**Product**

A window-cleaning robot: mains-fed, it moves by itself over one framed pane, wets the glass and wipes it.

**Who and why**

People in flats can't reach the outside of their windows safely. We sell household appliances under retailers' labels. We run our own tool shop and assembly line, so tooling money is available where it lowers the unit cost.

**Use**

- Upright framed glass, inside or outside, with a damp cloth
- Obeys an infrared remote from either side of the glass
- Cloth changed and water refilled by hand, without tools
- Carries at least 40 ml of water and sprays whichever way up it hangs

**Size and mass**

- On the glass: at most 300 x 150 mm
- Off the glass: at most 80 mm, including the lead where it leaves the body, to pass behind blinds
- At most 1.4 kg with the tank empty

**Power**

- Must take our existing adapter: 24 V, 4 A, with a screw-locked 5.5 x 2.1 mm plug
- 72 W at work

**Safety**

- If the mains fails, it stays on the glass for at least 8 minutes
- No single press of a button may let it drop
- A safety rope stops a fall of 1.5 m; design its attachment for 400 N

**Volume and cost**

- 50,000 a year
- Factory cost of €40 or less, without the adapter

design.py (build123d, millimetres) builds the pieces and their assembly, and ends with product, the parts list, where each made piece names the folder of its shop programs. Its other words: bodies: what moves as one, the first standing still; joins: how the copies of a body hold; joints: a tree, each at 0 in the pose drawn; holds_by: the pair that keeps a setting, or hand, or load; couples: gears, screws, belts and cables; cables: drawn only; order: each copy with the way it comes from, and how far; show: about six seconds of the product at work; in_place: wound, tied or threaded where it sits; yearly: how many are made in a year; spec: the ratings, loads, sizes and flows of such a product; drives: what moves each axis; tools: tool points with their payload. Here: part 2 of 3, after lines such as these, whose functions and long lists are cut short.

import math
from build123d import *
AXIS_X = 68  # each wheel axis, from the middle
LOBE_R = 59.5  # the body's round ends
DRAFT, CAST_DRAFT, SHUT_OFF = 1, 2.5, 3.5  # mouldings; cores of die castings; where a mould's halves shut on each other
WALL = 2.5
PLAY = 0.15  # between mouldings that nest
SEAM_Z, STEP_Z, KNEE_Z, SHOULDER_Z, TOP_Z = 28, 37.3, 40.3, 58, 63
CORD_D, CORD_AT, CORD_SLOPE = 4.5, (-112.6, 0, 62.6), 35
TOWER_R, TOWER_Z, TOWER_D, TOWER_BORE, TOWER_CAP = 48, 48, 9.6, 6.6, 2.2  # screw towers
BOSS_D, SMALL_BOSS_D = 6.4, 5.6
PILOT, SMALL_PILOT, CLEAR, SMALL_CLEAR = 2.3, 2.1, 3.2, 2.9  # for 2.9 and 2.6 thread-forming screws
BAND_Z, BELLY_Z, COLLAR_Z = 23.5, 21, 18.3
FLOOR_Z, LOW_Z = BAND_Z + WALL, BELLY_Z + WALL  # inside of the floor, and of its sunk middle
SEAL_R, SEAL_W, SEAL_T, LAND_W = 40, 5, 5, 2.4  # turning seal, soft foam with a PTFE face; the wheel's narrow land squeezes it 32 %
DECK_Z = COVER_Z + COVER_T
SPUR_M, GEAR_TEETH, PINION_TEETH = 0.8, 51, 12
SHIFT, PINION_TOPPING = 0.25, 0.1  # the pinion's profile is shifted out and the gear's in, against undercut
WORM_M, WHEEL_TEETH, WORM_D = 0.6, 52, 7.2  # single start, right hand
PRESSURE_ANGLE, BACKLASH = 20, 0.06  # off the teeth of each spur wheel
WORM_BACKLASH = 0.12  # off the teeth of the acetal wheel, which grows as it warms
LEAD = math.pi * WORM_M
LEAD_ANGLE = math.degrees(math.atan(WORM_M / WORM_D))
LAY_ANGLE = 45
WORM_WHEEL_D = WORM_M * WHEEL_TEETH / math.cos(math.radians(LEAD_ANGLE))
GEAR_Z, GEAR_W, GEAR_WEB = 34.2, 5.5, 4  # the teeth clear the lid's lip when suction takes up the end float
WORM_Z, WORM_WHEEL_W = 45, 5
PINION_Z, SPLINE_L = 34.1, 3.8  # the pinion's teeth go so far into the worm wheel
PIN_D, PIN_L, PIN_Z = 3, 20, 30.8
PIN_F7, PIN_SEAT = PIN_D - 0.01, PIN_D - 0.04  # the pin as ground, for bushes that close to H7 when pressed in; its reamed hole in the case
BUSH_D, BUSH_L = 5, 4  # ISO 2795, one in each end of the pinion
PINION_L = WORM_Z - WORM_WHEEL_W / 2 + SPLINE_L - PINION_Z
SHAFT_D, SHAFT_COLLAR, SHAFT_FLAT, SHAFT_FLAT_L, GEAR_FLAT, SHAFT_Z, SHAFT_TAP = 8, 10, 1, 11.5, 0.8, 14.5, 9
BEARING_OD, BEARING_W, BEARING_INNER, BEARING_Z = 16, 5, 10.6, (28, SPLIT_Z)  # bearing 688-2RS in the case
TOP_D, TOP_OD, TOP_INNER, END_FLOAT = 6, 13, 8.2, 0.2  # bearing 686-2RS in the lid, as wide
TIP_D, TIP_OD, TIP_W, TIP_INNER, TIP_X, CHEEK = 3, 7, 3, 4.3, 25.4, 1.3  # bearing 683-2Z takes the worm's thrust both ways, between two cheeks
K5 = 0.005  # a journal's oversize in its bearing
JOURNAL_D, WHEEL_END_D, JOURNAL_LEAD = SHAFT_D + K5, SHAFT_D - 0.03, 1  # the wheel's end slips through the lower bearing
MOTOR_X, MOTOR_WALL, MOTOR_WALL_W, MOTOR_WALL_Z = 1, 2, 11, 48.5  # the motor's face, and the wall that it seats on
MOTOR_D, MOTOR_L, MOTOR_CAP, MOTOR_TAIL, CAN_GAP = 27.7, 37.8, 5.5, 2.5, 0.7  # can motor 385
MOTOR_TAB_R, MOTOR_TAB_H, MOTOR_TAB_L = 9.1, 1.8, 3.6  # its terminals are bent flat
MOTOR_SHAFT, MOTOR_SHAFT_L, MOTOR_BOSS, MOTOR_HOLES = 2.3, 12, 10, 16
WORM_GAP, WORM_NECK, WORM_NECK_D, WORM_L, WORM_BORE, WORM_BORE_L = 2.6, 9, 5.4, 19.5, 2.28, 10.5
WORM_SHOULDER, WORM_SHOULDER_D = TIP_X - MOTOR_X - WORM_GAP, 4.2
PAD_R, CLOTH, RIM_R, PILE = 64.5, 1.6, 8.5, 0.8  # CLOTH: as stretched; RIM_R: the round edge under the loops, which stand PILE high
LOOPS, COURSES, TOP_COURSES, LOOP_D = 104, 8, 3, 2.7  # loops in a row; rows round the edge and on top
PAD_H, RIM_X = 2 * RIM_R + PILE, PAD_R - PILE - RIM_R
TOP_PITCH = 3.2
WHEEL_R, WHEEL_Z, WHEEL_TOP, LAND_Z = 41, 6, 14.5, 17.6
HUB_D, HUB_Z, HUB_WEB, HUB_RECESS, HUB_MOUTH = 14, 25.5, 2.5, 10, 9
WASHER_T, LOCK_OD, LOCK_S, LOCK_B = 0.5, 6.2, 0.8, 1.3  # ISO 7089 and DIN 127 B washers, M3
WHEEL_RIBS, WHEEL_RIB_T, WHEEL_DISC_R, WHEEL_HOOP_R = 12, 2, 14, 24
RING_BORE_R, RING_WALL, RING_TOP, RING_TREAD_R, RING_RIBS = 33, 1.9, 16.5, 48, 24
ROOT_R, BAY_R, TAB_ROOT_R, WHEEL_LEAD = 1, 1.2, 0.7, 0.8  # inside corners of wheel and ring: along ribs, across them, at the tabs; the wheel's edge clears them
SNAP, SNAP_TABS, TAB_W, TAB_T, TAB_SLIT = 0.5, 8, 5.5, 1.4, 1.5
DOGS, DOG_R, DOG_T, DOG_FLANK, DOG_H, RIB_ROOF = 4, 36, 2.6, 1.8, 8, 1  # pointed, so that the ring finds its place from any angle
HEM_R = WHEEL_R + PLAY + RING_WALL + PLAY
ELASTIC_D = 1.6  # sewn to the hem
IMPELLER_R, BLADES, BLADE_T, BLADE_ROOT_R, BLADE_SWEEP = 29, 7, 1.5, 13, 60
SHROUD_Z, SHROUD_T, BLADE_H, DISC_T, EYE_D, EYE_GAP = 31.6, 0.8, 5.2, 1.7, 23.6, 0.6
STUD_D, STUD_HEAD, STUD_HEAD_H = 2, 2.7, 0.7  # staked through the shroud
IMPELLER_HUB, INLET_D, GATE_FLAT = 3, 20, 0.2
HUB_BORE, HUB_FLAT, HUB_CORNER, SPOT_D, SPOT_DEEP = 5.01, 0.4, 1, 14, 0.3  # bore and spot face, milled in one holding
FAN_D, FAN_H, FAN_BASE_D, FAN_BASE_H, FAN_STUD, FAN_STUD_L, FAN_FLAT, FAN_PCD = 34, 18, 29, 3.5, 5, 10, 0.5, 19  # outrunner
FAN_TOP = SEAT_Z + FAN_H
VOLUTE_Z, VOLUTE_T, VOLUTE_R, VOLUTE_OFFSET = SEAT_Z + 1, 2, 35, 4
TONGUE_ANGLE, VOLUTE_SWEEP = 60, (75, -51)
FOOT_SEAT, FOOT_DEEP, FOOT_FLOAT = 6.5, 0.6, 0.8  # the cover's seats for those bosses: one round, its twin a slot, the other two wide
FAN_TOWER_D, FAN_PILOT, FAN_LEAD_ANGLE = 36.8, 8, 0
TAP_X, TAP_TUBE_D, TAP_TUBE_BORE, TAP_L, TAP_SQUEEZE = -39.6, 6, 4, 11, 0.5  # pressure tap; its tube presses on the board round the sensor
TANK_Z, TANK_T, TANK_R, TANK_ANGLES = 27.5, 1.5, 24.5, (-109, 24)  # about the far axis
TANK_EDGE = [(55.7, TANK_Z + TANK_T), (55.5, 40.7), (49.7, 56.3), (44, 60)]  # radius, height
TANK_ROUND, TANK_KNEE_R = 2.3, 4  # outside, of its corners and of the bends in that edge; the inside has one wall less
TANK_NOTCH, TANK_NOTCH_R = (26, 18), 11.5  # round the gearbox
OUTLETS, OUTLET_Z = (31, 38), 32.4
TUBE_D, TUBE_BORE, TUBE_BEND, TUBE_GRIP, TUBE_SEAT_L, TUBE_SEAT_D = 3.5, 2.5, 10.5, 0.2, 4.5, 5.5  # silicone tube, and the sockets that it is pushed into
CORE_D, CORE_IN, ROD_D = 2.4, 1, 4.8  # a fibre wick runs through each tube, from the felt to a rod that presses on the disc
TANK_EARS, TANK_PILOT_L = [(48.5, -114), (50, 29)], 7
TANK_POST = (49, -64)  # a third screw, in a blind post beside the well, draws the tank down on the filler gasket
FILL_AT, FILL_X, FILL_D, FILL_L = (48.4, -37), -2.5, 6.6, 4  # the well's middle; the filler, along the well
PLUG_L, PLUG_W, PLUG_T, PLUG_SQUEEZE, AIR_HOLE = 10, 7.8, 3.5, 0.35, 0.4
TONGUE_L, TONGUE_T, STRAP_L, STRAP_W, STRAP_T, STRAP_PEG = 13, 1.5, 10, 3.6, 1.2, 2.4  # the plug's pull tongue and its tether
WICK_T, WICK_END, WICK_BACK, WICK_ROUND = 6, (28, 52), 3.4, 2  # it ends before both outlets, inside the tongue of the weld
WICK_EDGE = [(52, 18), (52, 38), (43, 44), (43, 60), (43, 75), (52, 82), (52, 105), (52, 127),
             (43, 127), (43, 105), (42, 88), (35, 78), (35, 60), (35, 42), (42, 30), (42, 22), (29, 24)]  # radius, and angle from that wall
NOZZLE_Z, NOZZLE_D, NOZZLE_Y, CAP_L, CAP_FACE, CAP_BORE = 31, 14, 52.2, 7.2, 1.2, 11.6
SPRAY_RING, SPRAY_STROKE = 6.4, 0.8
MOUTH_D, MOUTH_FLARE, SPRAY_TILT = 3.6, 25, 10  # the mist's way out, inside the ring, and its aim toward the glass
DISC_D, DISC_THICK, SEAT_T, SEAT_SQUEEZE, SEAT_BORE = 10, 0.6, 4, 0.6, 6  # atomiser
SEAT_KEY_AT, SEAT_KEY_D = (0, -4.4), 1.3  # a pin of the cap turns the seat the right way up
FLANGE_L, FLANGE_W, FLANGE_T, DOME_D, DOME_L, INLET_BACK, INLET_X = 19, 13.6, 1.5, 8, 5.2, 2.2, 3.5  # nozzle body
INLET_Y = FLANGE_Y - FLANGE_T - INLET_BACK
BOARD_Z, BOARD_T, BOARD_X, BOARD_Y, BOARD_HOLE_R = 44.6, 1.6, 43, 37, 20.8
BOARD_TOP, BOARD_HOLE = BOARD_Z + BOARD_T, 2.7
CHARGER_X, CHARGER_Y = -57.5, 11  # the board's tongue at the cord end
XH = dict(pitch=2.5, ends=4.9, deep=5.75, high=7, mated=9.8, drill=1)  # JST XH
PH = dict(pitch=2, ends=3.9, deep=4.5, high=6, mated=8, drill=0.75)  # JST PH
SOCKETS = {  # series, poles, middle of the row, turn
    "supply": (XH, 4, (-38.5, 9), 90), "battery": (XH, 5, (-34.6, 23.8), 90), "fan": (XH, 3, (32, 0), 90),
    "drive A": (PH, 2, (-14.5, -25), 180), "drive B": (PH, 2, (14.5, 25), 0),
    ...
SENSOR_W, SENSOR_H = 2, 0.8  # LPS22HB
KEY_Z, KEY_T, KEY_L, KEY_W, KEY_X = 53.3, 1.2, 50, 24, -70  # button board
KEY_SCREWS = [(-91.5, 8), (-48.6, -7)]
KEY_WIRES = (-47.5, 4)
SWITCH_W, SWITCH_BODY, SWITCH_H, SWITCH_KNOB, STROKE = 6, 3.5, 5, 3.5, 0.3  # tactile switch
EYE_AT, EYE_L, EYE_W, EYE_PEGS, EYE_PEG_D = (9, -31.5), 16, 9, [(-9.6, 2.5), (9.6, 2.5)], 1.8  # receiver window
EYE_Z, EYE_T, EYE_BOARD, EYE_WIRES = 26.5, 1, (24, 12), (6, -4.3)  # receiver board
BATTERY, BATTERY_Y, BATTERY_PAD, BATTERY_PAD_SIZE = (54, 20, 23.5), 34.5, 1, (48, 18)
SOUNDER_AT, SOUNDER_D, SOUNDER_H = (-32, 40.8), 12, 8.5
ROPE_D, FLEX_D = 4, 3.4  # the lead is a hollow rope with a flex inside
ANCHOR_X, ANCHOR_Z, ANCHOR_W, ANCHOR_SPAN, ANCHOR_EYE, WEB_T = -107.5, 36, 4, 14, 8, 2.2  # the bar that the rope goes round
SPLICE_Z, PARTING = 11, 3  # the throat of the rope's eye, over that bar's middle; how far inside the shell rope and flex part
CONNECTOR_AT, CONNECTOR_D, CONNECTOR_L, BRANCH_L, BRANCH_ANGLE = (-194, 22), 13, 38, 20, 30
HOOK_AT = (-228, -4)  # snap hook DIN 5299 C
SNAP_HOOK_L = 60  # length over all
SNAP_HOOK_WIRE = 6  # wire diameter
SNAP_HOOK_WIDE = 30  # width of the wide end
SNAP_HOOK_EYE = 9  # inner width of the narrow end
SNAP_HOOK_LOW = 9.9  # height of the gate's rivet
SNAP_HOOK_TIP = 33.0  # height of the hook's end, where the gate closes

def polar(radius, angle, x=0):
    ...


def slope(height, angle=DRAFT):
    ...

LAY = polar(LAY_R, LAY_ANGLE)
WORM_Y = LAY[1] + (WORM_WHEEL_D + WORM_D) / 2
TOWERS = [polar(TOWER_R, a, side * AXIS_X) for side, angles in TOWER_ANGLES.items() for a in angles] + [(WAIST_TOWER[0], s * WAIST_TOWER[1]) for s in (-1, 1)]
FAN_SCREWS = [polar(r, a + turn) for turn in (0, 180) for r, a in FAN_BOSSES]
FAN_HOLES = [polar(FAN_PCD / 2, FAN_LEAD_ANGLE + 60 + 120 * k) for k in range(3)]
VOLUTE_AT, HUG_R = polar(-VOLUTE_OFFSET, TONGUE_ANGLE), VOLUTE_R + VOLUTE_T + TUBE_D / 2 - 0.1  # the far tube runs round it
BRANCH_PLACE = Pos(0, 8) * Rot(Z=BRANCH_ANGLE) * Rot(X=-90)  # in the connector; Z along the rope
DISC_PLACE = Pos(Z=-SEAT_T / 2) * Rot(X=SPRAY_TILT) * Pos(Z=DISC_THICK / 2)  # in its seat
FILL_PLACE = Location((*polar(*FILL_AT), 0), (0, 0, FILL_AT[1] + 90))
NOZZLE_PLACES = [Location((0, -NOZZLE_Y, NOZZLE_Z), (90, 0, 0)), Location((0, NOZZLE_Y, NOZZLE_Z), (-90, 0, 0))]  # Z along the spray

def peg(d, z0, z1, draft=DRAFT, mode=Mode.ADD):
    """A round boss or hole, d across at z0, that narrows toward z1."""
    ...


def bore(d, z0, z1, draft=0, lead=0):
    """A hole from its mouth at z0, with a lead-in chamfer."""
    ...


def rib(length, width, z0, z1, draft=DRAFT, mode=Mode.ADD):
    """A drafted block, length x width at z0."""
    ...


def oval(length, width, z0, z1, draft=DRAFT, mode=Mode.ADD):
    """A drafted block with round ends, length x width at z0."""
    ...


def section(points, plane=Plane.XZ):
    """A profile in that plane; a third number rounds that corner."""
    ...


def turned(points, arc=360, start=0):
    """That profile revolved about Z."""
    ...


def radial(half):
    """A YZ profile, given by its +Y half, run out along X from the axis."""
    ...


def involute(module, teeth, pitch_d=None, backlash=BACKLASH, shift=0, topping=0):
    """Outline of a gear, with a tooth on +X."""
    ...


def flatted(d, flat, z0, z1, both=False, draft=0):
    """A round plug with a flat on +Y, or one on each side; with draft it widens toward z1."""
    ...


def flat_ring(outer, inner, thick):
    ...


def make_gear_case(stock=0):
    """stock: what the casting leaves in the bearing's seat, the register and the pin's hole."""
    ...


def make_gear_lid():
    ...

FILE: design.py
def make_output_shaft():
    r, upper, end, collar, c = JOURNAL_D / 2, (TOP_D + K5) / 2, WHEEL_END_D / 2, SHAFT_COLLAR / 2, 0.5
    low, high, top = BEARING_Z[0] + BEARING_W, BEARING_Z[1], BEARING_Z[1] + BEARING_W
    with BuildPart() as shaft:
        add(turned([(0, SHAFT_Z), (end - c, SHAFT_Z), (end, SHAFT_Z + c), (end, BEARING_Z[0] - JOURNAL_LEAD), (r, BEARING_Z[0]), (r, low, 0.2),
                    (collar, low), (collar, high - 0.3), (collar - 0.3, high), (upper, high), (upper, top - c), (upper - c, top), (0, top)]))
        with Locations((0, 0, SHAFT_Z)), GridLocations(0, 2 * (SHAFT_D - SHAFT_FLAT), 1, 2):  # two flats for the wheel
            Box(SHAFT_D, SHAFT_D, SHAFT_FLAT_L, align=(Align.CENTER, Align.CENTER, Align.MIN), mode=Mode.SUBTRACT)
        with Locations((0, SHAFT_COLLAR - GEAR_FLAT, GEAR_Z)):  # flat for the gear, which stops on its end
            Box(SHAFT_COLLAR, SHAFT_COLLAR, high - GEAR_Z, align=(Align.CENTER, Align.CENTER, Align.MIN), mode=Mode.SUBTRACT)
        bore(3, SHAFT_Z, SHAFT_Z + SHAFT_TAP, lead=0.3)  # M3
        bore(2.5, SHAFT_Z, SHAFT_Z + SHAFT_TAP + 2)
    return shaft.part


def make_output_gear():
    with BuildPart() as gear:
        extrude(involute(SPUR_M, GEAR_TEETH, shift=-SHIFT).faces(), GEAR_W)
        add(turned([(8, GEAR_W), (8.4, GEAR_WEB + 0.8), (16.6, GEAR_WEB + 0.8), (17, GEAR_W)]), mode=Mode.SUBTRACT)
        add(flatted(SHAFT_COLLAR - 0.04, GEAR_FLAT - 0.02, 0, GEAR_W), mode=Mode.SUBTRACT)
    return gear.part


def pinion_outline(thinner=0):
    return involute(SPUR_M, PINION_TEETH, backlash=BACKLASH + thinner, shift=SHIFT, topping=PINION_TOPPING + thinner / 2)


def make_pinion():
    with BuildPart() as pinion:
        extrude(pinion_outline().faces(), PINION_L)
        bore(BUSH_D, 0, PINION_L)
    return pinion.part


def worm_wheel_cuts():
    """The pocket that grips the pinion's teeth, the pin's hole, and a groove in each face that keeps the walls even."""
    with BuildPart() as cuts:
        extrude(pinion_outline(0.06).faces(), SPLINE_L)
        peg(PIN_D + 0.3, 0, WORM_WHEEL_W, 0)
        for face, way in ((0, 1), (WORM_WHEEL_W, -1)):
            add(turned([(8, face), (8.3, face + way), (12.4, face + way), (12.7, face)]))
    return cuts.part


def make_worm_wheel():
    twist = math.degrees(2 * slope(WORM_WHEEL_W, LEAD_ANGLE) / WORM_WHEEL_D)
    with BuildPart() as wheel:
        teeth = involute(WORM_M, WHEEL_TEETH, WORM_WHEEL_D, WORM_BACKLASH).face()
        add(Solid.extrude_linear_with_rotation(teeth, (0, 0, 0), (0, 0, WORM_WHEEL_W), twist))
        add(worm_wheel_cuts(), mode=Mode.SUBTRACT)
    return wheel.part


def make_worm():
    """Along Z from the end that faces the motor."""
    tip, root, neck = WORM_D / 2 + WORM_M, WORM_D / 2 - 1.25 * WORM_M, WORM_NECK_D / 2
    shoulder, journal, end = WORM_SHOULDER_D / 2, (TIP_D + K5) / 2, WORM_SHOULDER + TIP_W + 0.3
    half = lambda r: LEAD / 4 + slope(1, PRESSURE_ANGLE) * (r - WORM_D / 2)
    with BuildPart() as groove:
        with BuildLine() as turn:
            Helix(LEAD, LEAD, WORM_D / 2)
        sweep(section([(root, -half(root)), (tip + 0.1, -half(tip + 0.1)), (tip + 0.1, half(tip + 0.1)), (root, half(root))]).faces(), turn.line, is_frenet=True)
    with BuildPart() as worm:
        add(turned([(0, 0), (neck - 0.3, 0), (neck, 0.3), (neck, WORM_NECK), (tip, WORM_NECK), (tip, WORM_L - 1), (tip - 1, WORM_L),
                    (shoulder, WORM_L), (shoulder, WORM_SHOULDER), (journal, WORM_SHOULDER), (journal, end - 0.3), (journal - 0.3, end), (0, end)], start=40))
        for k in range(-1, int((WORM_L - WORM_NECK) / LEAD) + 2):
            with Locations((0, 0, WORM_L - (k + 0.5) * LEAD)):
                add(groove.part, mode=Mode.SUBTRACT)
        bore(WORM_BORE, 0, WORM_BORE_L, lead=0.3)
    return worm.part


# ================================================================ wheel, ring and pad
def bay(points, count, spoke):
    """The room between two of count spokes, turned from that profile. Its four upright corners are rounded, and the edges that run on smoothly from them."""
    with BuildPart() as room:
        add(turned(points, 360 / count))
        with PolarLocations(0, 2, 0, 720 / count):
            add(spoke, mode=Mode.SUBTRACT)
        fillet(room.edges().filter_by(GeomType.HYPERBOLA).sort_by(SortBy.LENGTH)[-4:], ROOT_R)
    return room.part


def make_wheel():
    r, land, hub = WHEEL_R, SEAL_R - (SEAL_W + LAND_W) / 2, HUB_D / 2
    under, over, web_z = WHEEL_Z - 1, WHEEL_TOP + 1, WHEEL_TOP - HUB_WEB
    eaves = WHEEL_Z + RIB_ROOF  # the spokes are roofed, so that the ring's dogs slide off them
    spoke = radial([(0, WHEEL_Z + 0.1), (WHEEL_RIB_T / 2 - slope(WHEEL_TOP - eaves), eaves, ROOT_R), (WHEEL_RIB_T / 2 + slope(over - WHEEL_TOP), over)])
    inner_bay = bay([(hub + 0.35, under), (hub + 0.5, web_z, BAY_R), (WHEEL_DISC_R, web_z, ROOT_R), (WHEEL_DISC_R + 0.05, over), (WHEEL_HOOP_R - 1, over), (WHEEL_HOOP_R - 0.8, under)], WHEEL_RIBS, spoke)
    outer_bay = bay([(WHEEL_HOOP_R + 0.8, under), (WHEEL_HOOP_R + 1, over), (land - 0.1, over), (land - 0.1, WHEEL_TOP), (r - 2.9, WHEEL_TOP, BAY_R), (r - 2.7, under)], WHEEL_RIBS, spoke)
    with BuildPart() as wheel:
        add(turned([(0, WHEEL_Z), (r - 0.1 - WHEEL_LEAD, WHEEL_Z), (r - 0.1, WHEEL_Z + WHEEL_LEAD), (r, WHEEL_TOP - SNAP), (r - SNAP - 0.3, WHEEL_TOP), (SEAL_R + 0.1, BELLY_Z - SEAL_T - 0.2),
                    (land + LAND_W, LAND_Z, 0.5), (land, LAND_Z, 0.5), (land - 0.1, WHEEL_TOP), (hub, WHEEL_TOP, ROOT_R), (hub - slope(HUB_Z - WHEEL_TOP), HUB_Z), (0, HUB_Z)]))
        add(flatted(SHAFT_D + 0.06, SHAFT_FLAT, SHAFT_Z, HUB_Z, True, 0.55), mode=Mode.SUBTRACT)
        peg(HUB_MOUTH, HUB_Z, HUB_Z - 1.6, 45, Mode.SUBTRACT)
        seat = SHAFT_Z - HUB_WEB
        add(turned([(0, WHEEL_Z), (HUB_RECESS / 2, WHEEL_Z), (HUB_RECESS / 2 - slope(seat - WHEEL_Z), seat, ROOT_R), (0, seat)]), mode=Mode.SUBTRACT)
        bore(3.4, WHEEL_Z, SHAFT_Z)
        with PolarLocations(0, WHEEL_RIBS):
            add([inner_bay, outer_bay], mode=Mode.SUBTRACT)
    return wheel.part


def on_rim(angle, depth=0):
    """Radius and height of a point on the pad's round edge, depth under the cloth's face."""
    x, z = polar(RIM_R - depth, angle, RIM_X)
    return x, z + RIM_R


def pad_core(inner_r=0):
    """What the cloth is stretched over."""
    with BuildPart() as core:
        with BuildSketch(Plane.XZ):
            with BuildLine():
                ThreePointArc(*[on_rim(a, CLOTH) for a in (-90, 0, 90)])
                Polyline(on_rim(90, CLOTH), (inner_r, 2 * RIM_R - CLOTH), (inner_r, CLOTH), on_rim(-90, CLOTH))
            make_face()
        revolve(axis=Axis.Z)
    return core.part


def make_pad():
    with BuildPart() as pad:
        for half_row in range(2 * COURSES + 1):
            angle = 90 * half_row / COURSES - 90
            r, z = on_rim(angle)
            bulge = PILE / math.cos(math.radians(angle)) if half_row % 2 and abs(angle) < 70 else 0.1
            with BuildSketch(Plane.XY.offset(z)):
                with BuildLine():
                    for k in range(LOOPS):
                        ThreePointArc(*[polar(r + out, 360 * (k + part) / LOOPS) for part, out in ((-0.5, 0), (0, bulge), (0.5, 0))])
                make_face()
        loft(ruled=True)
        for row in range(TOP_COURSES):
            with PolarLocations(RIM_X - (row + 0.5) * TOP_PITCH, LOOPS):
                peg(LOOP_D, 2 * RIM_R, PAD_H, 30)
        peg(2 * (HEM_R + CLOTH), 2 * RIM_R, PAD_H, 0)  # hem
        add(pad_core(), mode=Mode.SUBTRACT)
        bore(2 * HEM_R, PAD_H, RIM_R)
    return pad.part


def make_cleaning_ring():
    inner, outer, rim_z, floor = WHEEL_R + PLAY, WHEEL_R + PLAY + RING_WALL, RIM_R + 2.5, CLOTH + WALL
    edge, top, sunk, over = on_rim(0, CLOTH)[0], 2 * RIM_R - CLOTH, WHEEL_Z - 1, PAD_H + 1
    spoke = radial([(RING_WALL / 2, CLOTH), (RING_WALL / 2 - slope(over - CLOTH), over)])
    room = bay([(outer, WHEEL_Z, BAY_R), (RING_TREAD_R - 1.5, WHEEL_Z, ROOT_R + WALL), (RING_TREAD_R + 0.5, floor, BAY_R), (edge - 2.3, floor, 3.3), (edge - 2.1, rim_z, 0.6), (edge + 1, rim_z),
                (edge + 1, PAD_H), (outer - slope(PAD_H - WHEEL_Z), PAD_H)], RING_RIBS, spoke)  # the open top, between two ribs
    with BuildPart() as window:  # between two ribs; a tab stands free in it
        add(radial([(TAB_W / 2 + TAB_SLIT - 0.1, WHEEL_Z, TAB_ROOT_R), (TAB_W / 2 + TAB_SLIT + 0.1, RING_TOP)]))
        split(bisect_by=Plane.YZ.offset(inner - 2))
        split(bisect_by=Plane.YZ.offset(outer + 2), keep=Keep.BOTTOM)
    with BuildPart() as tab:  # tapered; its barb has a lead-in of 25 degrees and lets go at 55
        barb, front, back = WHEEL_R - SNAP, inner - 0.05, inner + TAB_T - 0.05
        add(turned([(front - 1, sunk), (front - 1, WHEEL_Z), (front, WHEEL_Z, TAB_ROOT_R), (inner + 0.1, WHEEL_TOP - SNAP - 0.05), (barb, WHEEL_TOP - 0.05), (barb, WHEEL_TOP + 0.3), (inner + 0.15, RING_TOP),
                    (back - 0.5, RING_TOP), (back, WHEEL_Z, TAB_ROOT_R), (back + 1, WHEEL_Z), (back + 1, sunk)], 20, -10))
        add(radial([(TAB_W / 2 + 1, sunk), (TAB_W / 2 + 1, WHEEL_Z), (TAB_W / 2, WHEEL_Z, TAB_ROOT_R), (TAB_W / 2 - slope(RING_TOP - WHEEL_Z), RING_TOP)]), mode=Mode.INTERSECT)
    pitch, point = 360 / WHEEL_RIBS, WHEEL_Z + DOG_H
    with BuildPart() as dog:  # it fills the bay between two ribs; its back slopes, so that the ring can be peeled off from one edge
        add(turned([(RING_BORE_R, sunk), (DOG_R + 2, sunk), (DOG_R + 2, WHEEL_Z), (DOG_R, WHEEL_Z, ROOT_R), (DOG_R - 1, point), (DOG_R - DOG_T + 0.3, point), (RING_BORE_R, WHEEL_Z)], pitch, -pitch / 2))
        with PolarLocations(DOG_R, 2, -pitch / 2, 2 * pitch):
            rib(4 * DOG_T, WHEEL_RIB_T, WHEEL_Z, point, -DRAFT, Mode.SUBTRACT)
        with BuildSketch(Plane.YZ):
            side = polar(DOG_R, pitch / 2)[1] - WHEEL_RIB_T / 2
            Polygon((-side - 1, WHEEL_Z), (side + 1, WHEEL_Z), (side, WHEEL_Z + DOG_FLANK), (0, point - 0.1), (-side, WHEEL_Z + DOG_FLANK), align=None)
        extrude(amount=WHEEL_R, mode=Mode.INTERSECT)
    with BuildPart() as ring:
        add(pad_core(RING_BORE_R))
        peg(2 * (outer - slope(top - WHEEL_Z)), top, RING_TOP, 5)  # the socket's mouth stands over the ribs, inside the hem
        add(turned([(0, CLOTH), (RING_TREAD_R, CLOTH), (RING_TREAD_R - 1.5, WHEEL_Z - WALL, ROOT_R), (0, WHEEL_Z - WALL)]), mode=Mode.SUBTRACT)  # only the tread presses the cloth
        add(turned([(0, WHEEL_Z), (inner, WHEEL_Z, ROOT_R), (inner + 0.15, RING_TOP - 1), (inner + 0.7, RING_TOP), (0, RING_TOP)]), mode=Mode.SUBTRACT)
        with PolarLocations(0, DOGS, pitch / 2):
            add(dog.part)
        with PolarLocations(0, SNAP_TABS):
            add(window.part, mode=Mode.SUBTRACT)
        with PolarLocations(0, RING_RIBS, 180 / RING_RIBS):
            add(room, mode=Mode.SUBTRACT)
        with PolarLocations(0, SNAP_TABS):
            add(tab.part)
    return ring.part


# ================================================================ fan
def blade_line():
    """Root, middle and tip of a blade. The fan turns clockwise, so the tip trails anticlockwise."""
    return [polar(BLADE_ROOT_R, 0), polar((BLADE_ROOT_R + IMPELLER_R) / 2, 0.62 * BLADE_SWEEP), polar(IMPELLER_R - BLADE_T - 0.2, BLADE_SWEEP)]


def hub_outline():
    """The impeller's bore, with its flat."""
    with BuildSketch() as outline:
        Circle(HUB_BORE / 2)
        with Locations((0, HUB_BORE - HUB_FLAT)):
            Rectangle(HUB_BORE, HUB_BORE, mode=Mode.SUBTRACT)
        fillet(outline.vertices().group_by(Axis.Y)[-1], HUB_CORNER)
    return outline.sketch


def make_impeller(staked=True, stock=0):
    """Z down from the motor's seat is negative. stock: what the casting leaves in the bore; it has no spot face yet."""
    tip = -DISC_T - BLADE_H
    with BuildPart() as blade:
        with BuildSketch(Plane.XY.offset(-DISC_T)):
            with BuildLine() as line:
                ThreePointArc(*blade_line())
            SlotArc(line.edge(), BLADE_T + 0.4)
        extrude(amount=BLADE_H, dir=(0, 0, -1), taper=2)
        with Locations(blade_line()[1]):
            peg(STUD_D + 1.6, -DISC_T, tip, 2)
            peg(STUD_D, tip, tip - SHROUD_T - (0 if staked else STUD_HEAD_H * (STUD_HEAD / STUD_D) ** 2), 0)
            if staked:
                peg(STUD_HEAD, tip - SHROUD_T, tip - SHROUD_T - STUD_HEAD_H, 0)
    with BuildPart() as impeller:
        peg(2 * IMPELLER_R, 0, -DISC_T, 2)
        add(turned([(0, -DISC_T), (8.5, -DISC_T), (5.5, -IMPELLER_HUB), (0, -IMPELLER_HUB)]))
        with PolarLocations(0, BLADES):
            add(blade.part)
        roots = [edge for edge in impeller.edges().filter_by_position(Axis.Z, -DISC_T - 0.01, -DISC_T + 0.01) if BLADE_ROOT_R - 2 < math.hypot(*tuple(edge @ 0.5)[:2]) < IMPELLER_R - 0.2]
        fillet(roots, 0.5)
        with GridLocations(2 * (IMPELLER_R - GATE_FLAT + 1), 0, 2, 1):  # a flat for the gate, and its twin for balance
            rib(2, 12, 0, -DISC_T, -DRAFT, Mode.SUBTRACT)
        peg(SPOT_D + 3, 0, SPOT_DEEP, 30)
        if stock:
            bore(HUB_BORE - 2 * HUB_FLAT - 2 * stock, SPOT_DEEP, -IMPELLER_HUB, CAST_DRAFT)
        else:
            bore(SPOT_D, SPOT_DEEP, 0)
            extrude(hub_outline().faces(), -IMPELLER_HUB, mode=Mode.SUBTRACT)
    return impeller.part


def stud_places():
    x, y = blade_line()[1]
    return [polar(math.hypot(x, y), math.degrees(math.atan2(y, x)) + 360 * k / BLADES) for k in range(BLADES)]


def make_shroud():
    with BuildPart() as shroud:
        with BuildSketch():
            Circle(IMPELLER_R)
            Circle(EYE_D / 2, mode=Mode.SUBTRACT)
            with Locations(*stud_places()):
                Circle(STUD_D / 2 + 0.05, mode=Mode.SUBTRACT)
        extrude(amount=SHROUD_T)
    return shroud.part


def fan_windows():
    """Cooling windows in the motor tower's top; the last, wider one lets the leads out."""
    with BuildPart() as windows:
        with PolarLocations(FAN_D / 2 - 3.5, 2, FAN_LEAD_ANGLE + 120, 240):
            rib(4, 9, FAN_TOP + WALL, FAN_TOP, 3)
        with PolarLocations(FAN_D / 2 + 0.5, 1, FAN_LEAD_ANGLE):
            rib(9, 9.4, FAN_TOP + WALL, FAN_TOP - FAN_BASE_H - 0.5, 3)
    return windows.part


def make_fan_housing(stock=0):
    """stock: what the casting leaves in the motor's pilot hole."""
    top, tower = VOLUTE_Z + VOLUTE_T, FAN_TOWER_D
    inner, outer = VOLUTE_R, VOLUTE_R + VOLUTE_T
    start, sweep_by = VOLUTE_SWEEP[1] + 6, VOLUTE_SWEEP[0] - VOLUTE_SWEEP[1] - 6
    with BuildPart() as scroll:  # one of two spiral walls, with its roof
        with Locations(VOLUTE_AT):
            add(turned([(tower / 2 + VOLUTE_OFFSET + 2, VOLUTE_Z), (inner, VOLUTE_Z, 0.8), (inner + 0.4, DECK_Z), (outer - 0.3, DECK_Z), (outer, VOLUTE_Z), (outer - 0.05, top), (tower / 2 + VOLUTE_OFFSET + 2, top)], sweep_by, start))
            with Locations((outer - 1, 0)):  # flat for the gate
                rib(2, 7, VOLUTE_Z, top)
    with BuildPart() as housing:
        peg(2 * (outer - VOLUTE_OFFSET) - 0.4, VOLUTE_Z, top)
        with PolarLocations(0, 2):
            add(scroll.part)
        with Locations(*FAN_SCREWS):
            peg(BOSS_D + 0.4, VOLUTE_Z, DECK_Z - FOOT_DEEP, 1.5)
            peg(BOSS_D + 0.4, VOLUTE_Z, BOARD_Z, 1.5)
            bore(SMALL_PILOT + 0.3, DECK_Z - FOOT_DEEP, VOLUTE_Z - 2, 1.5, lead=0.3)
            bore(SMALL_PILOT + 0.3, BOARD_Z, VOLUTE_Z - 2, 1.5, lead=0.3)
        r, lean = FAN_TOWER_D / 2, slope(FAN_TOP - VOLUTE_Z, CAST_DRAFT)
        add(turned([(0, VOLUTE_Z), (r + 3.5, VOLUTE_Z), (r + 3.5, top), (r + VOLUTE_T, top, 1), (r + VOLUTE_T - lean, FAN_TOP + WALL, 1.5), (0, FAN_TOP + WALL)]))
        add(turned([(0, VOLUTE_Z), (r, VOLUTE_Z), (r - lean, FAN_TOP, 0.8), (0, FAN_TOP)]), mode=Mode.SUBTRACT)
        bore(FAN_PILOT - 2 * stock, FAN_TOP, FAN_TOP + WALL, CAST_DRAFT if stock else 0)  # centres the motor
        with Locations(*FAN_HOLES):
            bore(3.3, FAN_TOP, FAN_TOP + WALL)
            peg(6.8, FAN_TOP + WALL, FAN_TOP + WALL - 1.9, 45, Mode.SUBTRACT)  # countersink ISO 10642
        add(fan_windows(), mode=Mode.SUBTRACT)
    return housing.part


# ================================================================ water
def tank_body(inset, z0):
    """The tank's outside, or its room, about the far wheel's axis."""
    edge = [(r - inset * k, z - inset * lift) for (r, z), k, lift in zip(TANK_EDGE, (1, 1, 0.85, 0.35), (0, 0.2, 0.65, 1))]
    top = edge[-1][1]
    with BuildPart() as body:
        add(turned([(TANK_R + inset, z0), (edge[0][0], z0), *[(*bend, TANK_KNEE_R - inset) for bend in edge[1:]], (TANK_R + inset + slope(top - z0), top)], TANK_ANGLES[1] - TANK_ANGLES[0] + 10, TANK_ANGLES[0] - 5))
        with Locations(polar(*TANK_NOTCH)):
            bore(2 * (TANK_NOTCH_R + inset + slope(top - z0)), top, z0, DRAFT)
        for angle, way in zip(TANK_ANGLES, (-1, 1)):
            with Locations(Rot(Z=angle) * Pos(LOBE_R / 2, way * (10 - inset - slope(top - z0)))):
                rib(LOBE_R + 10, 20, top, z0, mode=Mode.SUBTRACT)
        if inset < TANK_ROUND:  # all corners but those at the foot; the edge's bends are round already
            knees = body.edges().filter_by(GeomType.CIRCLE).filter_by(lambda arc: arc.radius > TANK_EDGE[-1][0] - TANK_KNEE_R)
            fillet(body.edges().filter_by_position(Axis.Z, z0 + 1, TOP_Z) - knees, TANK_ROUND - inset)
    return body.part


OUTLET_PLACES = [Rot(Z=TANK_ANGLES[0]) * Location((r, 0, OUTLET_Z), (90, 0, 0)) for r in OUTLETS]  # Z out along each socket


def tube_seat(through):
    """A socket for a water tube, along Z from its floor, and the wick's hole on through the wall."""
    bore(TUBE_D - TUBE_GRIP, TUBE_SEAT_L, 0, lead=0.3)
    bore(TUBE_BORE, 0, -through)


def make_tank():
    foot = TANK_Z + TANK_T
    with BuildPart() as tank:
        add(tank_body(0, foot))
        with Locations(*OUTLET_PLACES):
            peg(TUBE_SEAT_D, -1, TUBE_SEAT_L, 0.5)
        fillet(tank.edges(Select.NEW), 0.5)
        add(tank_body(TANK_T, foot), mode=Mode.SUBTRACT)
        with Locations(*OUTLET_PLACES):
            tube_seat(TANK_T + 0.5)
    return tank.part

def make_tank_base():
    foot = TANK_Z + TANK_T
    with BuildPart() as base:
        extrude(tank_body(0, foot).faces().sort_by(Axis.Z)[0], TANK_T)
        with BuildPart():  # tongue that locates the tank for welding
            extrude(tank_body(TANK_T + 0.1, foot).faces().sort_by(Axis.Z)[0], -1.2)
            extrude(tank_body(TANK_T + 1.2, foot).faces().sort_by(Axis.Z)[0], -1.2, mode=Mode.SUBTRACT)
        for (r, angle), end in zip(TANK_EARS, TANK_ANGLES):
            with PolarLocations(r, 1, (angle + end) / 2):
                rib(SMALL_BOSS_D, 5, TANK_Z, foot, 0)
            with Locations(polar(r, angle)):
                peg(SMALL_BOSS_D + 0.2, TANK_Z, TANK_Z + TANK_PILOT_L)
                bore(SMALL_PILOT, TANK_Z, TANK_Z + TANK_PILOT_L, lead=0.3)
        with Locations(polar(*TANK_POST)):  # closed on top, since it stands in the water
            peg(SMALL_BOSS_D + 0.2, TANK_Z, foot + TANK_PILOT_L)
            bore(SMALL_PILOT + 0.05, TANK_Z, TANK_Z + TANK_PILOT_L, 0.6, lead=0.3)
        with Locations(FILL_PLACE * Pos(X=FILL_X)):
            peg(FILL_D + 2.4, foot, TANK_Z + FILL_L - 1.2, 0)
            bore(FILL_D, TANK_Z, TANK_Z + FILL_L, lead=0.3)
    return base.part


def make_fill_plug():
    r = FILL_D / 2
    with BuildPart() as plug:
        oval(PLUG_L, PLUG_W, 0, -PLUG_T, 2)
        with Locations((TONGUE_L / 2, 0)):  # the tongue stands off the tank
            oval(TONGUE_L, PLUG_W - 1.2, TONGUE_T - PLUG_T, -PLUG_T, 0)
        with Locations((-STRAP_L / 2, 0)):
            rib(STRAP_L, STRAP_W, 0, -STRAP_T, 0)
        with Locations((-STRAP_L, 0)):  # its eye is shut in between chassis and tank
            peg(STRAP_PEG + 3.2, 0, -STRAP_T, 0)
            bore(STRAP_PEG + 0.2, 0, -STRAP_T)
        add(turned([(0, 0), (r + PLUG_SQUEEZE, 0), (r + PLUG_SQUEEZE, FILL_L - 1), (r + PLUG_SQUEEZE + 0.25, FILL_L - 0.6), (r - 0.5, FILL_L + 0.8), (0, FILL_L + 0.8)]))
        bore(FILL_D - 3.4, FILL_L + 0.8, 0, 2)
        bore(FILL_D - 3.4, -PLUG_T, -1, 2)
        bore(AIR_HOLE, -1, 0)  # lets air in as the water leaves
    return plug.part


def wick_corners():
    return [(r, WICK_BACK) for r in WICK_END] + [polar(*corner) for corner in WICK_EDGE]


def make_wick():
    """It runs along the tank's rim, and brings the water to the outlets whichever way up the robot hangs."""
    with BuildPart() as wick:
        with BuildSketch() as plan:
            Polygon(*wick_corners(), align=None)
            fillet(plan.vertices(), WICK_ROUND)
        extrude(amount=WICK_T)
    return wick.part


def make_nozzle_cap():
    """Z along the spray, from the face; Y up."""
    r, bore_r = NOZZLE_D / 2, CAP_BORE / 2
    with BuildPart() as cap:
        add(turned([(0, 0), (r - 0.6, 0), (r - 0.1, -0.5), (r, -CAP_L), (bore_r + 0.25, -CAP_L), (bore_r, -CAP_L + 0.4), (bore_r - 0.04, -CAP_FACE), (0, -CAP_FACE)]))
        add(turned([(SPRAY_RING / 2 - 0.4, 0), (SPRAY_RING / 2, -0.4), (SPRAY_RING / 2 + 0.4, 0)]), mode=Mode.SUBTRACT)
        with Locations((0, SPRAY_RING / 4)):
            rib(SPRAY_STROKE, SPRAY_RING / 2, 0, -0.35, 10, Mode.SUBTRACT)
        bore(MOUTH_D + 2 * slope(CAP_FACE, MOUTH_FLARE), 0, -CAP_FACE, MOUTH_FLARE)
        with Locations(SEAT_KEY_AT):
            peg(SEAT_KEY_D, -CAP_FACE, -CAP_FACE - 1.2)
    return cap.part


def lead_slot(z0, z1, sides=(-1,)):
    """Way for the atomiser's two leads."""
    with Locations(*[(side * (DISC_D / 2 + 0.2), 0, (z0 + z1) / 2) for side in sides]):
        Box(2.2, 2.6, abs(z1 - z0), mode=Mode.SUBTRACT)


def make_atomiser_seat():
    """Its groove holds the disc aslant. The far seat is turned over, so the leads have a way on each side."""
    with BuildPart() as seat:
        peg(CAP_BORE - 0.1, 0, -SEAT_T, 0)
        bore(SEAT_BORE, 0, -SEAT_T)
        with Locations(DISC_PLACE):
            bore(DISC_D, 0, -DISC_THICK)
        lead_slot(-SEAT_T, -SEAT_T / 2, (-1, 1))
        with Locations(SEAT_KEY_AT):
            bore(SEAT_KEY_D + 0.1, 0, -1.4)
    return seat.part


INLET_PLACE = Location((INLET_X, 0, -FLANGE_T - INLET_BACK), (0, 90, 0))  # in the nozzle body; Z out along the socket


def make_nozzle_body():
    """Z along the spray, from the back of the cap; the tube's socket points to +X."""
    nose = CAP_L - CAP_FACE - SEAT_T + SEAT_SQUEEZE
    back, half = -FLANGE_T - DOME_L, TUBE_SEAT_D / 2
    with BuildPart() as body:
        rib(FLANGE_L, FLANGE_W, -FLANGE_T, 0, 0)
        add(turned([(0, 0), (CAP_BORE / 2 - 0.04, 0), (CAP_BORE / 2 - 0.04, nose - 0.4), (CAP_BORE / 2 - 0.4, nose), (0, nose)], start=90))
        peg(DOME_D, -FLANGE_T, back)
        with BuildSketch(Plane.YZ):
            with Locations((0, -FLANGE_T - INLET_BACK)):
                Circle(half)
                Polygon((-half, 0), (half, 0), (half + 0.1, INLET_BACK), (-half - 0.1, INLET_BACK), align=None)
        extrude(amount=INLET_X + TUBE_SEAT_L)
        with Locations(INLET_PLACE):
            tube_seat(INLET_X)
        bore(SEAT_BORE - 1, nose, back + 1.4, DRAFT)
        with Locations((-DISC_D / 2 + 0.2, 0)):
            rib(1.4, 2.6, -FLANGE_T, 0, 0, Mode.SUBTRACT)
        lead_slot(0, nose)
    return body.part


# ================================================================ boards
def socket_pins(name):
    series, poles, (x, y), turn = SOCKETS[name]
    return [(x + dx, y + dy) for k in range(poles) for dx, dy in [polar((k - (poles - 1) / 2) * series["pitch"], turn)]]


def main_board_corners():
    half = [(BOARD_X, -21), (BOARD_X, 15), (28, 15), (20, 19), (20, BOARD_Y), (-32, BOARD_Y), (-38.6, 31), (-38.6, 23)]
    other = [(-x, -y) for x, y in half]
    return half + other[:1] + [(-BOARD_X, CHARGER_Y), (CHARGER_X, CHARGER_Y), (CHARGER_X, -CHARGER_Y), (-BOARD_X, -CHARGER_Y)] + other[1:]


def make_main_board():
    with BuildPart() as board:
        with BuildSketch() as plan:
            Polygon(*main_board_corners(), align=None)
            fillet(plan.vertices(), 1)
            Circle(BOARD_HOLE_R, mode=Mode.SUBTRACT)
            with Locations(*TOWERS[-2:]):
                Circle(TOWER_D / 2 + 0.2, mode=Mode.SUBTRACT)
            with Locations(*FAN_SCREWS):
                Circle(BOARD_HOLE / 2, mode=Mode.SUBTRACT)
            for name, (series, *_) in SOCKETS.items():
                with Locations(*socket_pins(name)):
                    Circle(series["drill"] / 2, mode=Mode.SUBTRACT)
        extrude(amount=BOARD_T)
    return board.part


def wire_pads(at, turn, count):
    """A row of holes for a ribbon cable."""
    return [(at[0] + dx, at[1] + dy) for k in range(count) for dx, dy in [polar((k - (count - 1) / 2) * PH["pitch"], turn)]]


def make_button_board():
    with BuildPart() as board:
        with BuildSketch():
            with Locations((KEY_X, 0)):
                RectangleRounded(KEY_L, KEY_W, 2)
            with Locations(*KEY_SCREWS):
                Circle(BOARD_HOLE / 2, mode=Mode.SUBTRACT)
            with Locations(*wire_pads(KEY_WIRES, 90, 5)):
                Circle(0.4, mode=Mode.SUBTRACT)
        extrude(amount=KEY_T)
    return board.part


def make_receiver_board():
    """Its parts stand on +Z and face the glass, so Y is turned over."""
    with BuildPart() as board:
        with BuildSketch():
            RectangleRounded(*EYE_BOARD, 2)
            with Locations(*[(x, -y) for x, y in EYE_PEGS]):
                Circle(EYE_PEG_D / 2 + 0.1, mode=Mode.SUBTRACT)
            with Locations(*wire_pads((EYE_WIRES[0], -EYE_WIRES[1]), 0, 4)):
                Circle(0.4, mode=Mode.SUBTRACT)
        extrude(amount=EYE_T)
    return board.part


# ================================================================ bought parts
def make_drive_motor():
    with BuildPart() as motor:
        peg(MOTOR_D, 0, MOTOR_CAP - MOTOR_L, 0)
        peg(MOTOR_D - 1, MOTOR_CAP - MOTOR_L, -MOTOR_L, 0)
        fillet([*motor.edges().group_by(Axis.Z)[0], *motor.edges().group_by(Axis.Z)[-1]], 0.9)
        peg(MOTOR_BOSS, -MOTOR_L - MOTOR_TAIL, 2, 0)
        bore(MOTOR_SHAFT + 0.04, 2, -3)
        with GridLocations(2 * MOTOR_TAB_R, 0, 2, 1):
            rib(0.4, 2.8, -MOTOR_L, -MOTOR_L - MOTOR_TAB_H, 0)
        with GridLocations(2 * MOTOR_TAB_R - MOTOR_TAB_L, 0, 2, 1):
            rib(MOTOR_TAB_L, 2.8, 0.4 - MOTOR_L - MOTOR_TAB_H, -MOTOR_L - MOTOR_TAB_H, 0)
        with GridLocations(MOTOR_HOLES, 0, 2, 1):
            bore(2.5, 0, -3.8)
    return motor.part


def make_motor_shaft():
    with BuildPart() as shaft:
        peg(MOTOR_SHAFT, -2.9, MOTOR_SHAFT_L, 0)
        chamfer(shaft.edges().group_by(Axis.Z)[-1], 0.2)
    return shaft.part


def make_fan_stator():
    """Z down from the mounting face is negative."""
    with BuildPart() as stator:
        peg(FAN_BASE_D, 0, -FAN_BASE_H, 0)
        peg(FAN_PILOT - 0.03, 0, 1.5, 0)
        chamfer(stator.edges().group_by(Axis.Z)[-1], 0.3)
        peg(11, -FAN_BASE_H, 3.5 - FAN_H, 0)  # tube with two ball bearings
        peg(15, -FAN_BASE_H - 2, 5 - FAN_H, 0)
        with PolarLocations(10.5, 12):
            rib(7, 3.4, -FAN_BASE_H - 1, 4 - FAN_H, 0)  # wound teeth
        bore(FAN_STUD + 0.04, 0, -FAN_H)
        with Locations(*FAN_HOLES):
            bore(3, 0, -FAN_BASE_H - 0.5)
    return stator.part


def make_fan_rotor():
    r = FAN_D / 2
    with BuildPart() as rotor:
        add(turned([(0, -1), (FAN_STUD / 2, -1), (FAN_STUD / 2, 3.4 - FAN_H), (r - 2.6, 3.4 - FAN_H), (r - 2.6, -FAN_BASE_H - 0.8), (r, -FAN_BASE_H - 0.8), (r, 2.4 - FAN_H), (r - 1.2, 1.2 - FAN_H), (6.5, 1.2 - FAN_H), (6.5, -FAN_H), (0, -FAN_H)]))
        peg(FAN_STUD, -FAN_H, -FAN_H - FAN_STUD_L, 0)  # plain in the impeller's hub, then M5; with a flat
        with Locations((0, FAN_STUD - FAN_FLAT, -FAN_H - FAN_STUD_L / 2)):
            Box(FAN_STUD, FAN_STUD, FAN_STUD_L, mode=Mode.SUBTRACT)
    return rotor.part


def make_bearing_outer(outside, inner, width):
    """inner: the outside of the inner ring."""
    r, seal = outside / 2, inner / 2 + 0.1
    lip = (r + inner / 2) / 2 - 0.1
    with BuildPart() as ring:
        add(turned([(r, 0), (r, width), (lip, width), (lip, width - 0.3), (seal, width - 0.3), (seal, 0.3), (lip, 0.3), (lip, 0)]))
    return ring.part


def make_lay_pin():
    with BuildPart() as pin:
        peg(PIN_F7, 0, PIN_L, 0)
        chamfer(pin.edges().filter_by(GeomType.CIRCLE), 0.3)
    return pin.part


def make_pinion_bush():
    with BuildPart() as bush:
        add(flat_ring(BUSH_D + 0.03, PIN_D + 0.03, BUSH_L))
        chamfer(bush.edges().filter_by(GeomType.CIRCLE), 0.2)
    return bush.part


def pan_screw(d, length, head, high, point):
    with BuildPart() as screw:
        tip = (0.1 * d, 0.8 * d) if point else (0.38 * d, 0.12 * d)
        add(turned([(0, -length), (tip[0], -length), (d / 2, tip[1] - length), (d / 2, 0), (head / 2, 0), (head / 2, 0.5 * high), (0.32 * head, high), (0, high)]))
        with PolarLocations(0, 2, 0, 180):
            rib(0.5 * head, 0.13 * head, high, 0.45 * high, 0, Mode.SUBTRACT)
    return screw.part


def tapping_screw(d, length):
    return pan_screw(d, length, round(1.9 * d, 1), 0.83 * d, True)


def make_motor_screw():
    with BuildPart() as screw:
        add(turned([(0, -5), (0.95, -5), (1.25, -4.7), (1.25, 0), (2.35, 0), (2.35, 0.2), (2.1, 0.6), (1, 1.4), (0, 1.4)]))
        with BuildSketch(Plane.XY.offset(1.4)):
            RegularPolygon(0.75, 6, major_radius=False)
        extrude(amount=-0.9, mode=Mode.SUBTRACT)
    return screw.part


def make_fan_motor_screw():
    with BuildPart() as screw:
        add(turned([(0, -6), (1.2, -6), (1.5, -5.7), (1.5, -1.86), (3.36, 0), (0, 0)]))
        with BuildSketch():
            RegularPolygon(1, 6, major_radius=False)
        extrude(amount=-1.3, mode=Mode.SUBTRACT)
    return screw.part


def make_lock_washer():
    with BuildPart() as washer:
        add(flat_ring(LOCK_OD, LOCK_OD - 2 * LOCK_B, LOCK_S))
        with Locations(Location((LOCK_OD / 2, 0, LOCK_S / 2), (30, 0, 0))):  # the slanting split
            Box(LOCK_OD / 2, 0.25, 4 * LOCK_S, mode=Mode.SUBTRACT)
    return washer.part


def make_rope_eye():
    """The rope's end, spliced round the anchor's bar."""
    r, low = (ANCHOR_W + ROPE_D) / 2, 0.2 - (ANCHOR_EYE + ROPE_D) / 2
    with BuildPart() as eye:
        for side in (-1, 1):
            add(hose(bends([(0, 0, low), (side * r, 0, low), (side * r, 0, ANCHOR_EYE / 2), (side * 0.6, 0, SPLICE_Z)], r - 0.2), ROPE_D))
        peg(CORD_D + 1.5, SPLICE_Z - 2.5, SPLICE_Z + 2.5, 0)  # whipping over the splice
    return eye.part


def make_hem_elastic():
    with BuildPart() as elastic:
        Torus(HEM_R + CLOTH + ELASTIC_D / 2 - 0.2, ELASTIC_D / 2)
    return elastic.part


def make_nozzle_wick():
    """In the seat's axes. It is longer than its room, and lies to the disc's slant."""
    floor = CAP_FACE - CAP_L - FLANGE_T - DOME_L + 1.4
    with BuildPart() as rod:
        peg(ROD_D, floor - 0.4, 0, 0)
        with Locations(DISC_PLACE):
            bore(DISC_D, 0.1 - DISC_THICK, SEAT_T)
    return rod.part


def make_fan_nut():
    with BuildPart() as nut:
        with BuildSketch():
            RegularPolygon(4, 6, major_radius=False)
        extrude(amount=4.7)
        peg(7.5, 4.7, 6.2, 20)
        bore(FAN_STUD, 0, 6.2)
    return nut.part


def make_atomiser():
    with BuildPart() as disc:
        peg(DISC_D, 0, -DISC_THICK, 0)
        bore(SEAT_BORE - 1.5, 0, 0.2 - DISC_THICK)  # the piezo ring leaves the mesh bare
        bore(1, 0, -DISC_THICK)
    return disc.part


def make_battery():
    with BuildPart() as pack:
        Box(*BATTERY, align=(Align.CENTER, Align.CENTER, Align.MIN))
        fillet(pack.edges(), 2)
    return pack.part


def make_sounder():
    with BuildPart() as sounder:
        peg(SOUNDER_D, 0, SOUNDER_H, 0)
        chamfer(sounder.edges().filter_by(GeomType.CIRCLE), 0.4)
        bore(2, 0, 2)
    return sounder.part


def make_pressure_sensor():
    with BuildPart() as sensor:
        rib(SENSOR_W, SENSOR_W, 0, -SENSOR_H, 0)
        bore(0.5, -SENSOR_H, 0.2 - SENSOR_H)
    return sensor.part


def make_switch():
    with BuildPart() as body:
        rib(SWITCH_W, SWITCH_W, 0, SWITCH_BODY, 0)
        with GridLocations(7.4, 4.5, 2, 2):
            rib(1.6, 0.7, 0, 0.3, 0)
        bore(SWITCH_KNOB + 0.2, SWITCH_BODY, SWITCH_BODY - 1.3)
    return body.part


def make_switch_knob():
    with BuildPart() as knob:
        peg(SWITCH_KNOB, SWITCH_BODY - 0.8, SWITCH_H, 0)
        chamfer(knob.faces().sort_by(Axis.Z)[-1].edges(), 0.15)
    return knob.part


def socket(series, poles):
    """A shrouded header; the slot in its wall takes the plug's key."""
    length = (poles - 1) * series["pitch"] + series["ends"]
    with BuildPart() as header:
        rib(length, series["deep"], 0, series["high"], 0)
        rib(length - 1.2, series["deep"] - 1.2, series["high"], 1.6, 0, Mode.SUBTRACT)
        with Locations((0, series["deep"] / 2)):
            rib(1.6, 1.4, series["high"], 2.5, 0, Mode.SUBTRACT)
        with GridLocations(series["pitch"], 0, poles, 1):
            peg(series["drill"] - 0.1, 0, -BOARD_T - 1.4, 0)
    return header.part


def plug(series, poles):
    length = (poles - 1) * series["pitch"] + series["ends"]
    with BuildPart() as housing:
        rib(length - 1.17, series["deep"] - 1.17, 1.6, series["high"], 0)
        rib(length - 0.4, series["deep"] - 1.2, series["high"], series["mated"], 0)
        with Locations((0, series["deep"] / 2 - 0.4)):
            rib(1.4, 0.6, 2.7, series["mated"], 0)
    return housing.part


def make_connector():
    """The lead's moulded end: a 5.5 x 2.1 socket in a locking thread. Along Y from the cord.
    Here the flex leaves the rope, which runs on unbroken through the branch; the moulding bears no load."""
    r = CONNECTOR_D / 2
    with BuildPart() as body:
        with Locations(Rot(X=-90)):
            add(turned([(0, 0), (3.2, 0), (4.2, 10), (r, 13, 1), (r, CONNECTOR_L - 8, 1), (5, CONNECTOR_L - 8), (5, CONNECTOR_L), (2.8, CONNECTOR_L), (2.8, CONNECTOR_L - 9), (1, CONNECTOR_L - 9), (1, CONNECTOR_L - 1), (0, CONNECTOR_L - 1)]))
        with Locations(BRANCH_PLACE):
            peg(ROPE_D + 3.5, 0, BRANCH_L, 2)
    return body.part


def make_snap_hook_hook():
    small, big = (SNAP_HOOK_EYE + SNAP_HOOK_WIRE) / 2, (SNAP_HOOK_WIDE - SNAP_HOOK_WIRE) / 2  # radii of the two ends, to the wire's middle
    high = SNAP_HOOK_L - 1.5 * SNAP_HOOK_WIRE - big
    turn = 180 + 2 * math.degrees(math.atan2(big - small, high - SNAP_HOOK_EYE / 2))
    with BuildPart() as hook:
        with BuildLine(Plane.XZ):  # from the gate's tip over the wide end, down the back and round to the rivet
            Line((small, SNAP_HOOK_TIP), (small, high))
            top = CenterArc((small - big, high), big, 0, turn)
            end = CenterArc((0, SNAP_HOOK_EYE / 2), small, turn, 360 - turn)
            Line(top @ 1, end @ 0)
            Line(end @ 1, (small, SNAP_HOOK_LOW + SNAP_HOOK_WIRE / 2))
        with BuildSketch(Plane((small, 0, SNAP_HOOK_LOW + SNAP_HOOK_WIRE / 2))):
            Circle(SNAP_HOOK_WIRE / 2)
        sweep()
        with Locations(*[(small, s * SNAP_HOOK_WIRE * 0.68, z) for s in (-1, 1) for z in (SNAP_HOOK_LOW + SNAP_HOOK_WIRE * 0.25, SNAP_HOOK_TIP - SNAP_HOOK_WIRE * 0.1)]):
            Box(2 * SNAP_HOOK_WIRE, SNAP_HOOK_WIRE, 2 * SNAP_HOOK_WIRE, mode=Mode.SUBTRACT)  # both ends are flattened, to go into the gate's forks
        with Locations((small - 0.83 * SNAP_HOOK_WIRE, 0, SNAP_HOOK_TIP + 0.45 * SNAP_HOOK_WIRE)):
            Box(2 * SNAP_HOOK_WIRE, SNAP_HOOK_WIRE, 0.44 * SNAP_HOOK_WIRE, mode=Mode.SUBTRACT)  # the notch that holds the gate's pin under load
        with Locations(Location((small, 0, SNAP_HOOK_LOW), (90, 0, 0))):
            Cylinder(0.175 * SNAP_HOOK_WIRE + 0.05, SNAP_HOOK_WIRE, mode=Mode.SUBTRACT)
    return hook.part


def make_snap_hook_gate():
    with BuildPart() as gate:
        with Locations(((SNAP_HOOK_EYE + SNAP_HOOK_WIRE) / 2, 0, SNAP_HOOK_LOW)):
            with Locations((0, 0, -SNAP_HOOK_WIRE / 2)):
                Cylinder(SNAP_HOOK_WIRE / 2, SNAP_HOOK_TIP - SNAP_HOOK_LOW + 1.34 * SNAP_HOOK_WIRE, align=(Align.CENTER, Align.CENTER, Align.MIN))
            Box(2 * SNAP_HOOK_WIRE, 0.4 * SNAP_HOOK_WIRE, 1.56 * SNAP_HOOK_WIRE, mode=Mode.SUBTRACT)  # fork round the rivet
            with Locations((0, 0, SNAP_HOOK_TIP - SNAP_HOOK_LOW - 0.15 * SNAP_HOOK_WIRE)):
                Box(2 * SNAP_HOOK_WIRE, 0.4 * SNAP_HOOK_WIRE, 2 * SNAP_HOOK_WIRE, align=(Align.CENTER, Align.CENTER, Align.MIN), mode=Mode.SUBTRACT)  # fork round the hook's end
            with Locations(Location((0, 0, 0), (90, 0, 0))):
                Cylinder(0.175 * SNAP_HOOK_WIRE, SNAP_HOOK_WIRE)  # rivet
            with Locations(Location((0, 0, SNAP_HOOK_TIP - SNAP_HOOK_LOW + 0.45 * SNAP_HOOK_WIRE), (90, 0, 0))):
                Cylinder(0.15 * SNAP_HOOK_WIRE, SNAP_HOOK_WIRE * 0.95)  # pin that hooks into the notch
    return gate.part


def bends(corners, radius):
    """A run of straights and arcs through those corners, as (point, direction) at the ends and middle of each bend. radius: one for all, or a list."""
    corners = [Vector(c) for c in corners]
    ways = [(b - a).normalized() for a, b in zip(corners, corners[1:])]
    run = [(corners[0], ways[0])]
    radii = radius if isinstance(radius, list) else [radius] * len(ways)
    for corner, before, after, radius in zip(corners[1:], ways, ways[1:], radii):
        half = math.radians(before.get_angle(after)) / 2
        reach = radius * math.tan(half)
        middle = corner + (after - before).normalized() * radius * (1 / math.cos(half) - 1)
        run += [(corner - before * reach, before), (middle, (before + after).normalized()), (corner + after * reach, after)]
    return run + [(corners[-1], ways[-1])]


def hose(run, d, bore_d=0):
    with BuildPart() as tube:
        with BuildLine() as line:
            for k in range(0, len(run) - 1, 3):
                Line(run[k][0], run[k + 1][0])
                if k + 3 < len(run):
                    ThreePointArc(*[point for point, _ in run[k + 1:k + 4]])
        with BuildSketch(Plane(run[0][0], z_dir=run[0][1])):
            Circle(d / 2)
            if bore_d:
                Circle(bore_d / 2, mode=Mode.SUBTRACT)
        sweep(path=line.wire())
    return tube.part


def outlet(index, out):
    return tuple((Pos(AXIS_X, 0) * OUTLET_PLACES[index] * Pos(Z=out)).position)


def near_run(start, end):
    return bends([outlet(1, start), outlet(1, 19), (26, -INLET_Y, NOZZLE_Z), (end, -INLET_Y, NOZZLE_Z)], TUBE_BEND)


def far_run(start, end):
    """Across the plenum cover, round the volute for 45 degrees, and out past the motor's tail."""
    x, y = VOLUTE_AT[0] + HUG_R, VOLUTE_AT[1] + slope(HUG_R, 22.5)
    across_by = (outlet(0, 0)[0] - x) / math.cos(math.radians(TANK_ANGLES[0] + 90))
    corners = [outlet(0, start), outlet(0, across_by), (x, y, OUTLET_Z), (x - 13, y + 13, OUTLET_Z), (21.2, 31.5, OUTLET_Z), (17, INLET_Y, NOZZLE_Z), (end, INLET_Y, NOZZLE_Z)]
    return bends(corners, [TUBE_BEND, HUG_R, TUBE_BEND, TUBE_BEND, TUBE_BEND])


def water_tube(run):
    return hose(run(0, INLET_X), TUBE_D, TUBE_BORE)


def tube_wick(run):
    """Its ends press into the tank's felt and the nozzle's rod."""
    return hose(run(-WICK_BACK - CORE_IN, ROD_D / 2 - 1), CORE_D)


def make_pressure_tube():
    return flat_ring(TAP_TUBE_D, TAP_TUBE_BORE, BOARD_Z - DECK_Z + TAP_SQUEEZE)


# ================================================================ places
GEAR_FACE = WORM_Z - WORM_WHEEL_W / 2
GEAR_OFF = LAY_ANGLE % (360 / GEAR_TEETH)  # the output gear's tooth stands so far short of the line of centres
PINION_TURN = (LAY_ANGLE + 180 - 180 / PINION_TEETH + GEAR_OFF * GEAR_TEETH / PINION_TEETH) % (360 / PINION_TEETH)  # a gap faces that tooth
TOOTH_OFF = (PINION_TURN + math.degrees(slope(WORM_WHEEL_W, LEAD_ANGLE) / WORM_WHEEL_D) - 90) % (360 / WHEEL_TEETH)
MESH_AT = LAY[0] - math.radians(TOOTH_OFF) * WORM_WHEEL_D / 2 - MOTOR_X - WORM_GAP
WORM_TURN = 270 - 360 * (MESH_AT - WORM_L + LEAD / 2) / LEAD  # a groove faces the worm wheel's tooth
MOTOR_PLACE = Pos(MOTOR_X, WORM_Y, WORM_Z) * Rot(Y=90) * Rot(Z=90)
WORM_PLACE = Pos(MOTOR_X + WORM_GAP, WORM_Y, WORM_Z) * Rot(Y=90) * Rot(Z=WORM_TURN)
UP = Rot(X=180)  # for screws that go in from below
FAR = Pos(AXIS_X, 0)
FAN_PLACE = Pos(Z=FAN_TOP)
HOOK_PLACE = Location((*HOOK_AT, SNAP_HOOK_WIRE / 2), (90, 0, 0))
KEY_TOP = KEY_Z + KEY_T
BATTERY_Z = FLOOR_Z + BATTERY_PAD
DISC_BACK = CAP_FACE + (SEAT_T + DISC_THICK) / 2
CAP_PLACES = [place * Rot(Z=turn) for place, turn in zip(NOZZLE_PLACES, (0, 180))]  # Y away from the glass
TIP_PLACE = Pos(TIP_X, WORM_Y, WORM_Z) * Rot(Y=90)
ANCHOR_PLACE = Pos(ANCHOR_X, 0, ANCHOR_Z)
PLUG_KINDS = {"Supply": (XH, 4), "Battery": (XH, 5), "Power": (XH, 3), "Load": (PH, 2), "Sounder": (PH, 3), "Signal": (PH, 4), "Button": (PH, 5)}


def socket_places(series, poles):
    return [Location((*at, BOARD_TOP), (0, 0, turn)) for kind, count, at, turn in SOCKETS.values() if (kind, count) == (series, poles)]


if __name__ == "__main__":
    gear_case, gear_lid, drive_motor, motor_shaft, worm = make_gear_case(), make_gear_lid(), make_drive_motor(), make_motor_shaft(), make_worm()
    worm_wheel, pinion, lay_pin, output_gear, output_shaft = make_worm_wheel(), make_pinion(), make_lay_pin(), make_output_gear(), make_output_shaft()
    bearing_inner, bearing_outer = flat_ring(BEARING_INNER, SHAFT_D, BEARING_W), make_bearing_outer(BEARING_OD, BEARING_INNER, BEARING_W)
    top_inner, top_outer = flat_ring(TOP_INNER, TOP_D, BEARING_W), make_bearing_outer(TOP_OD, TOP_INNER, BEARING_W)
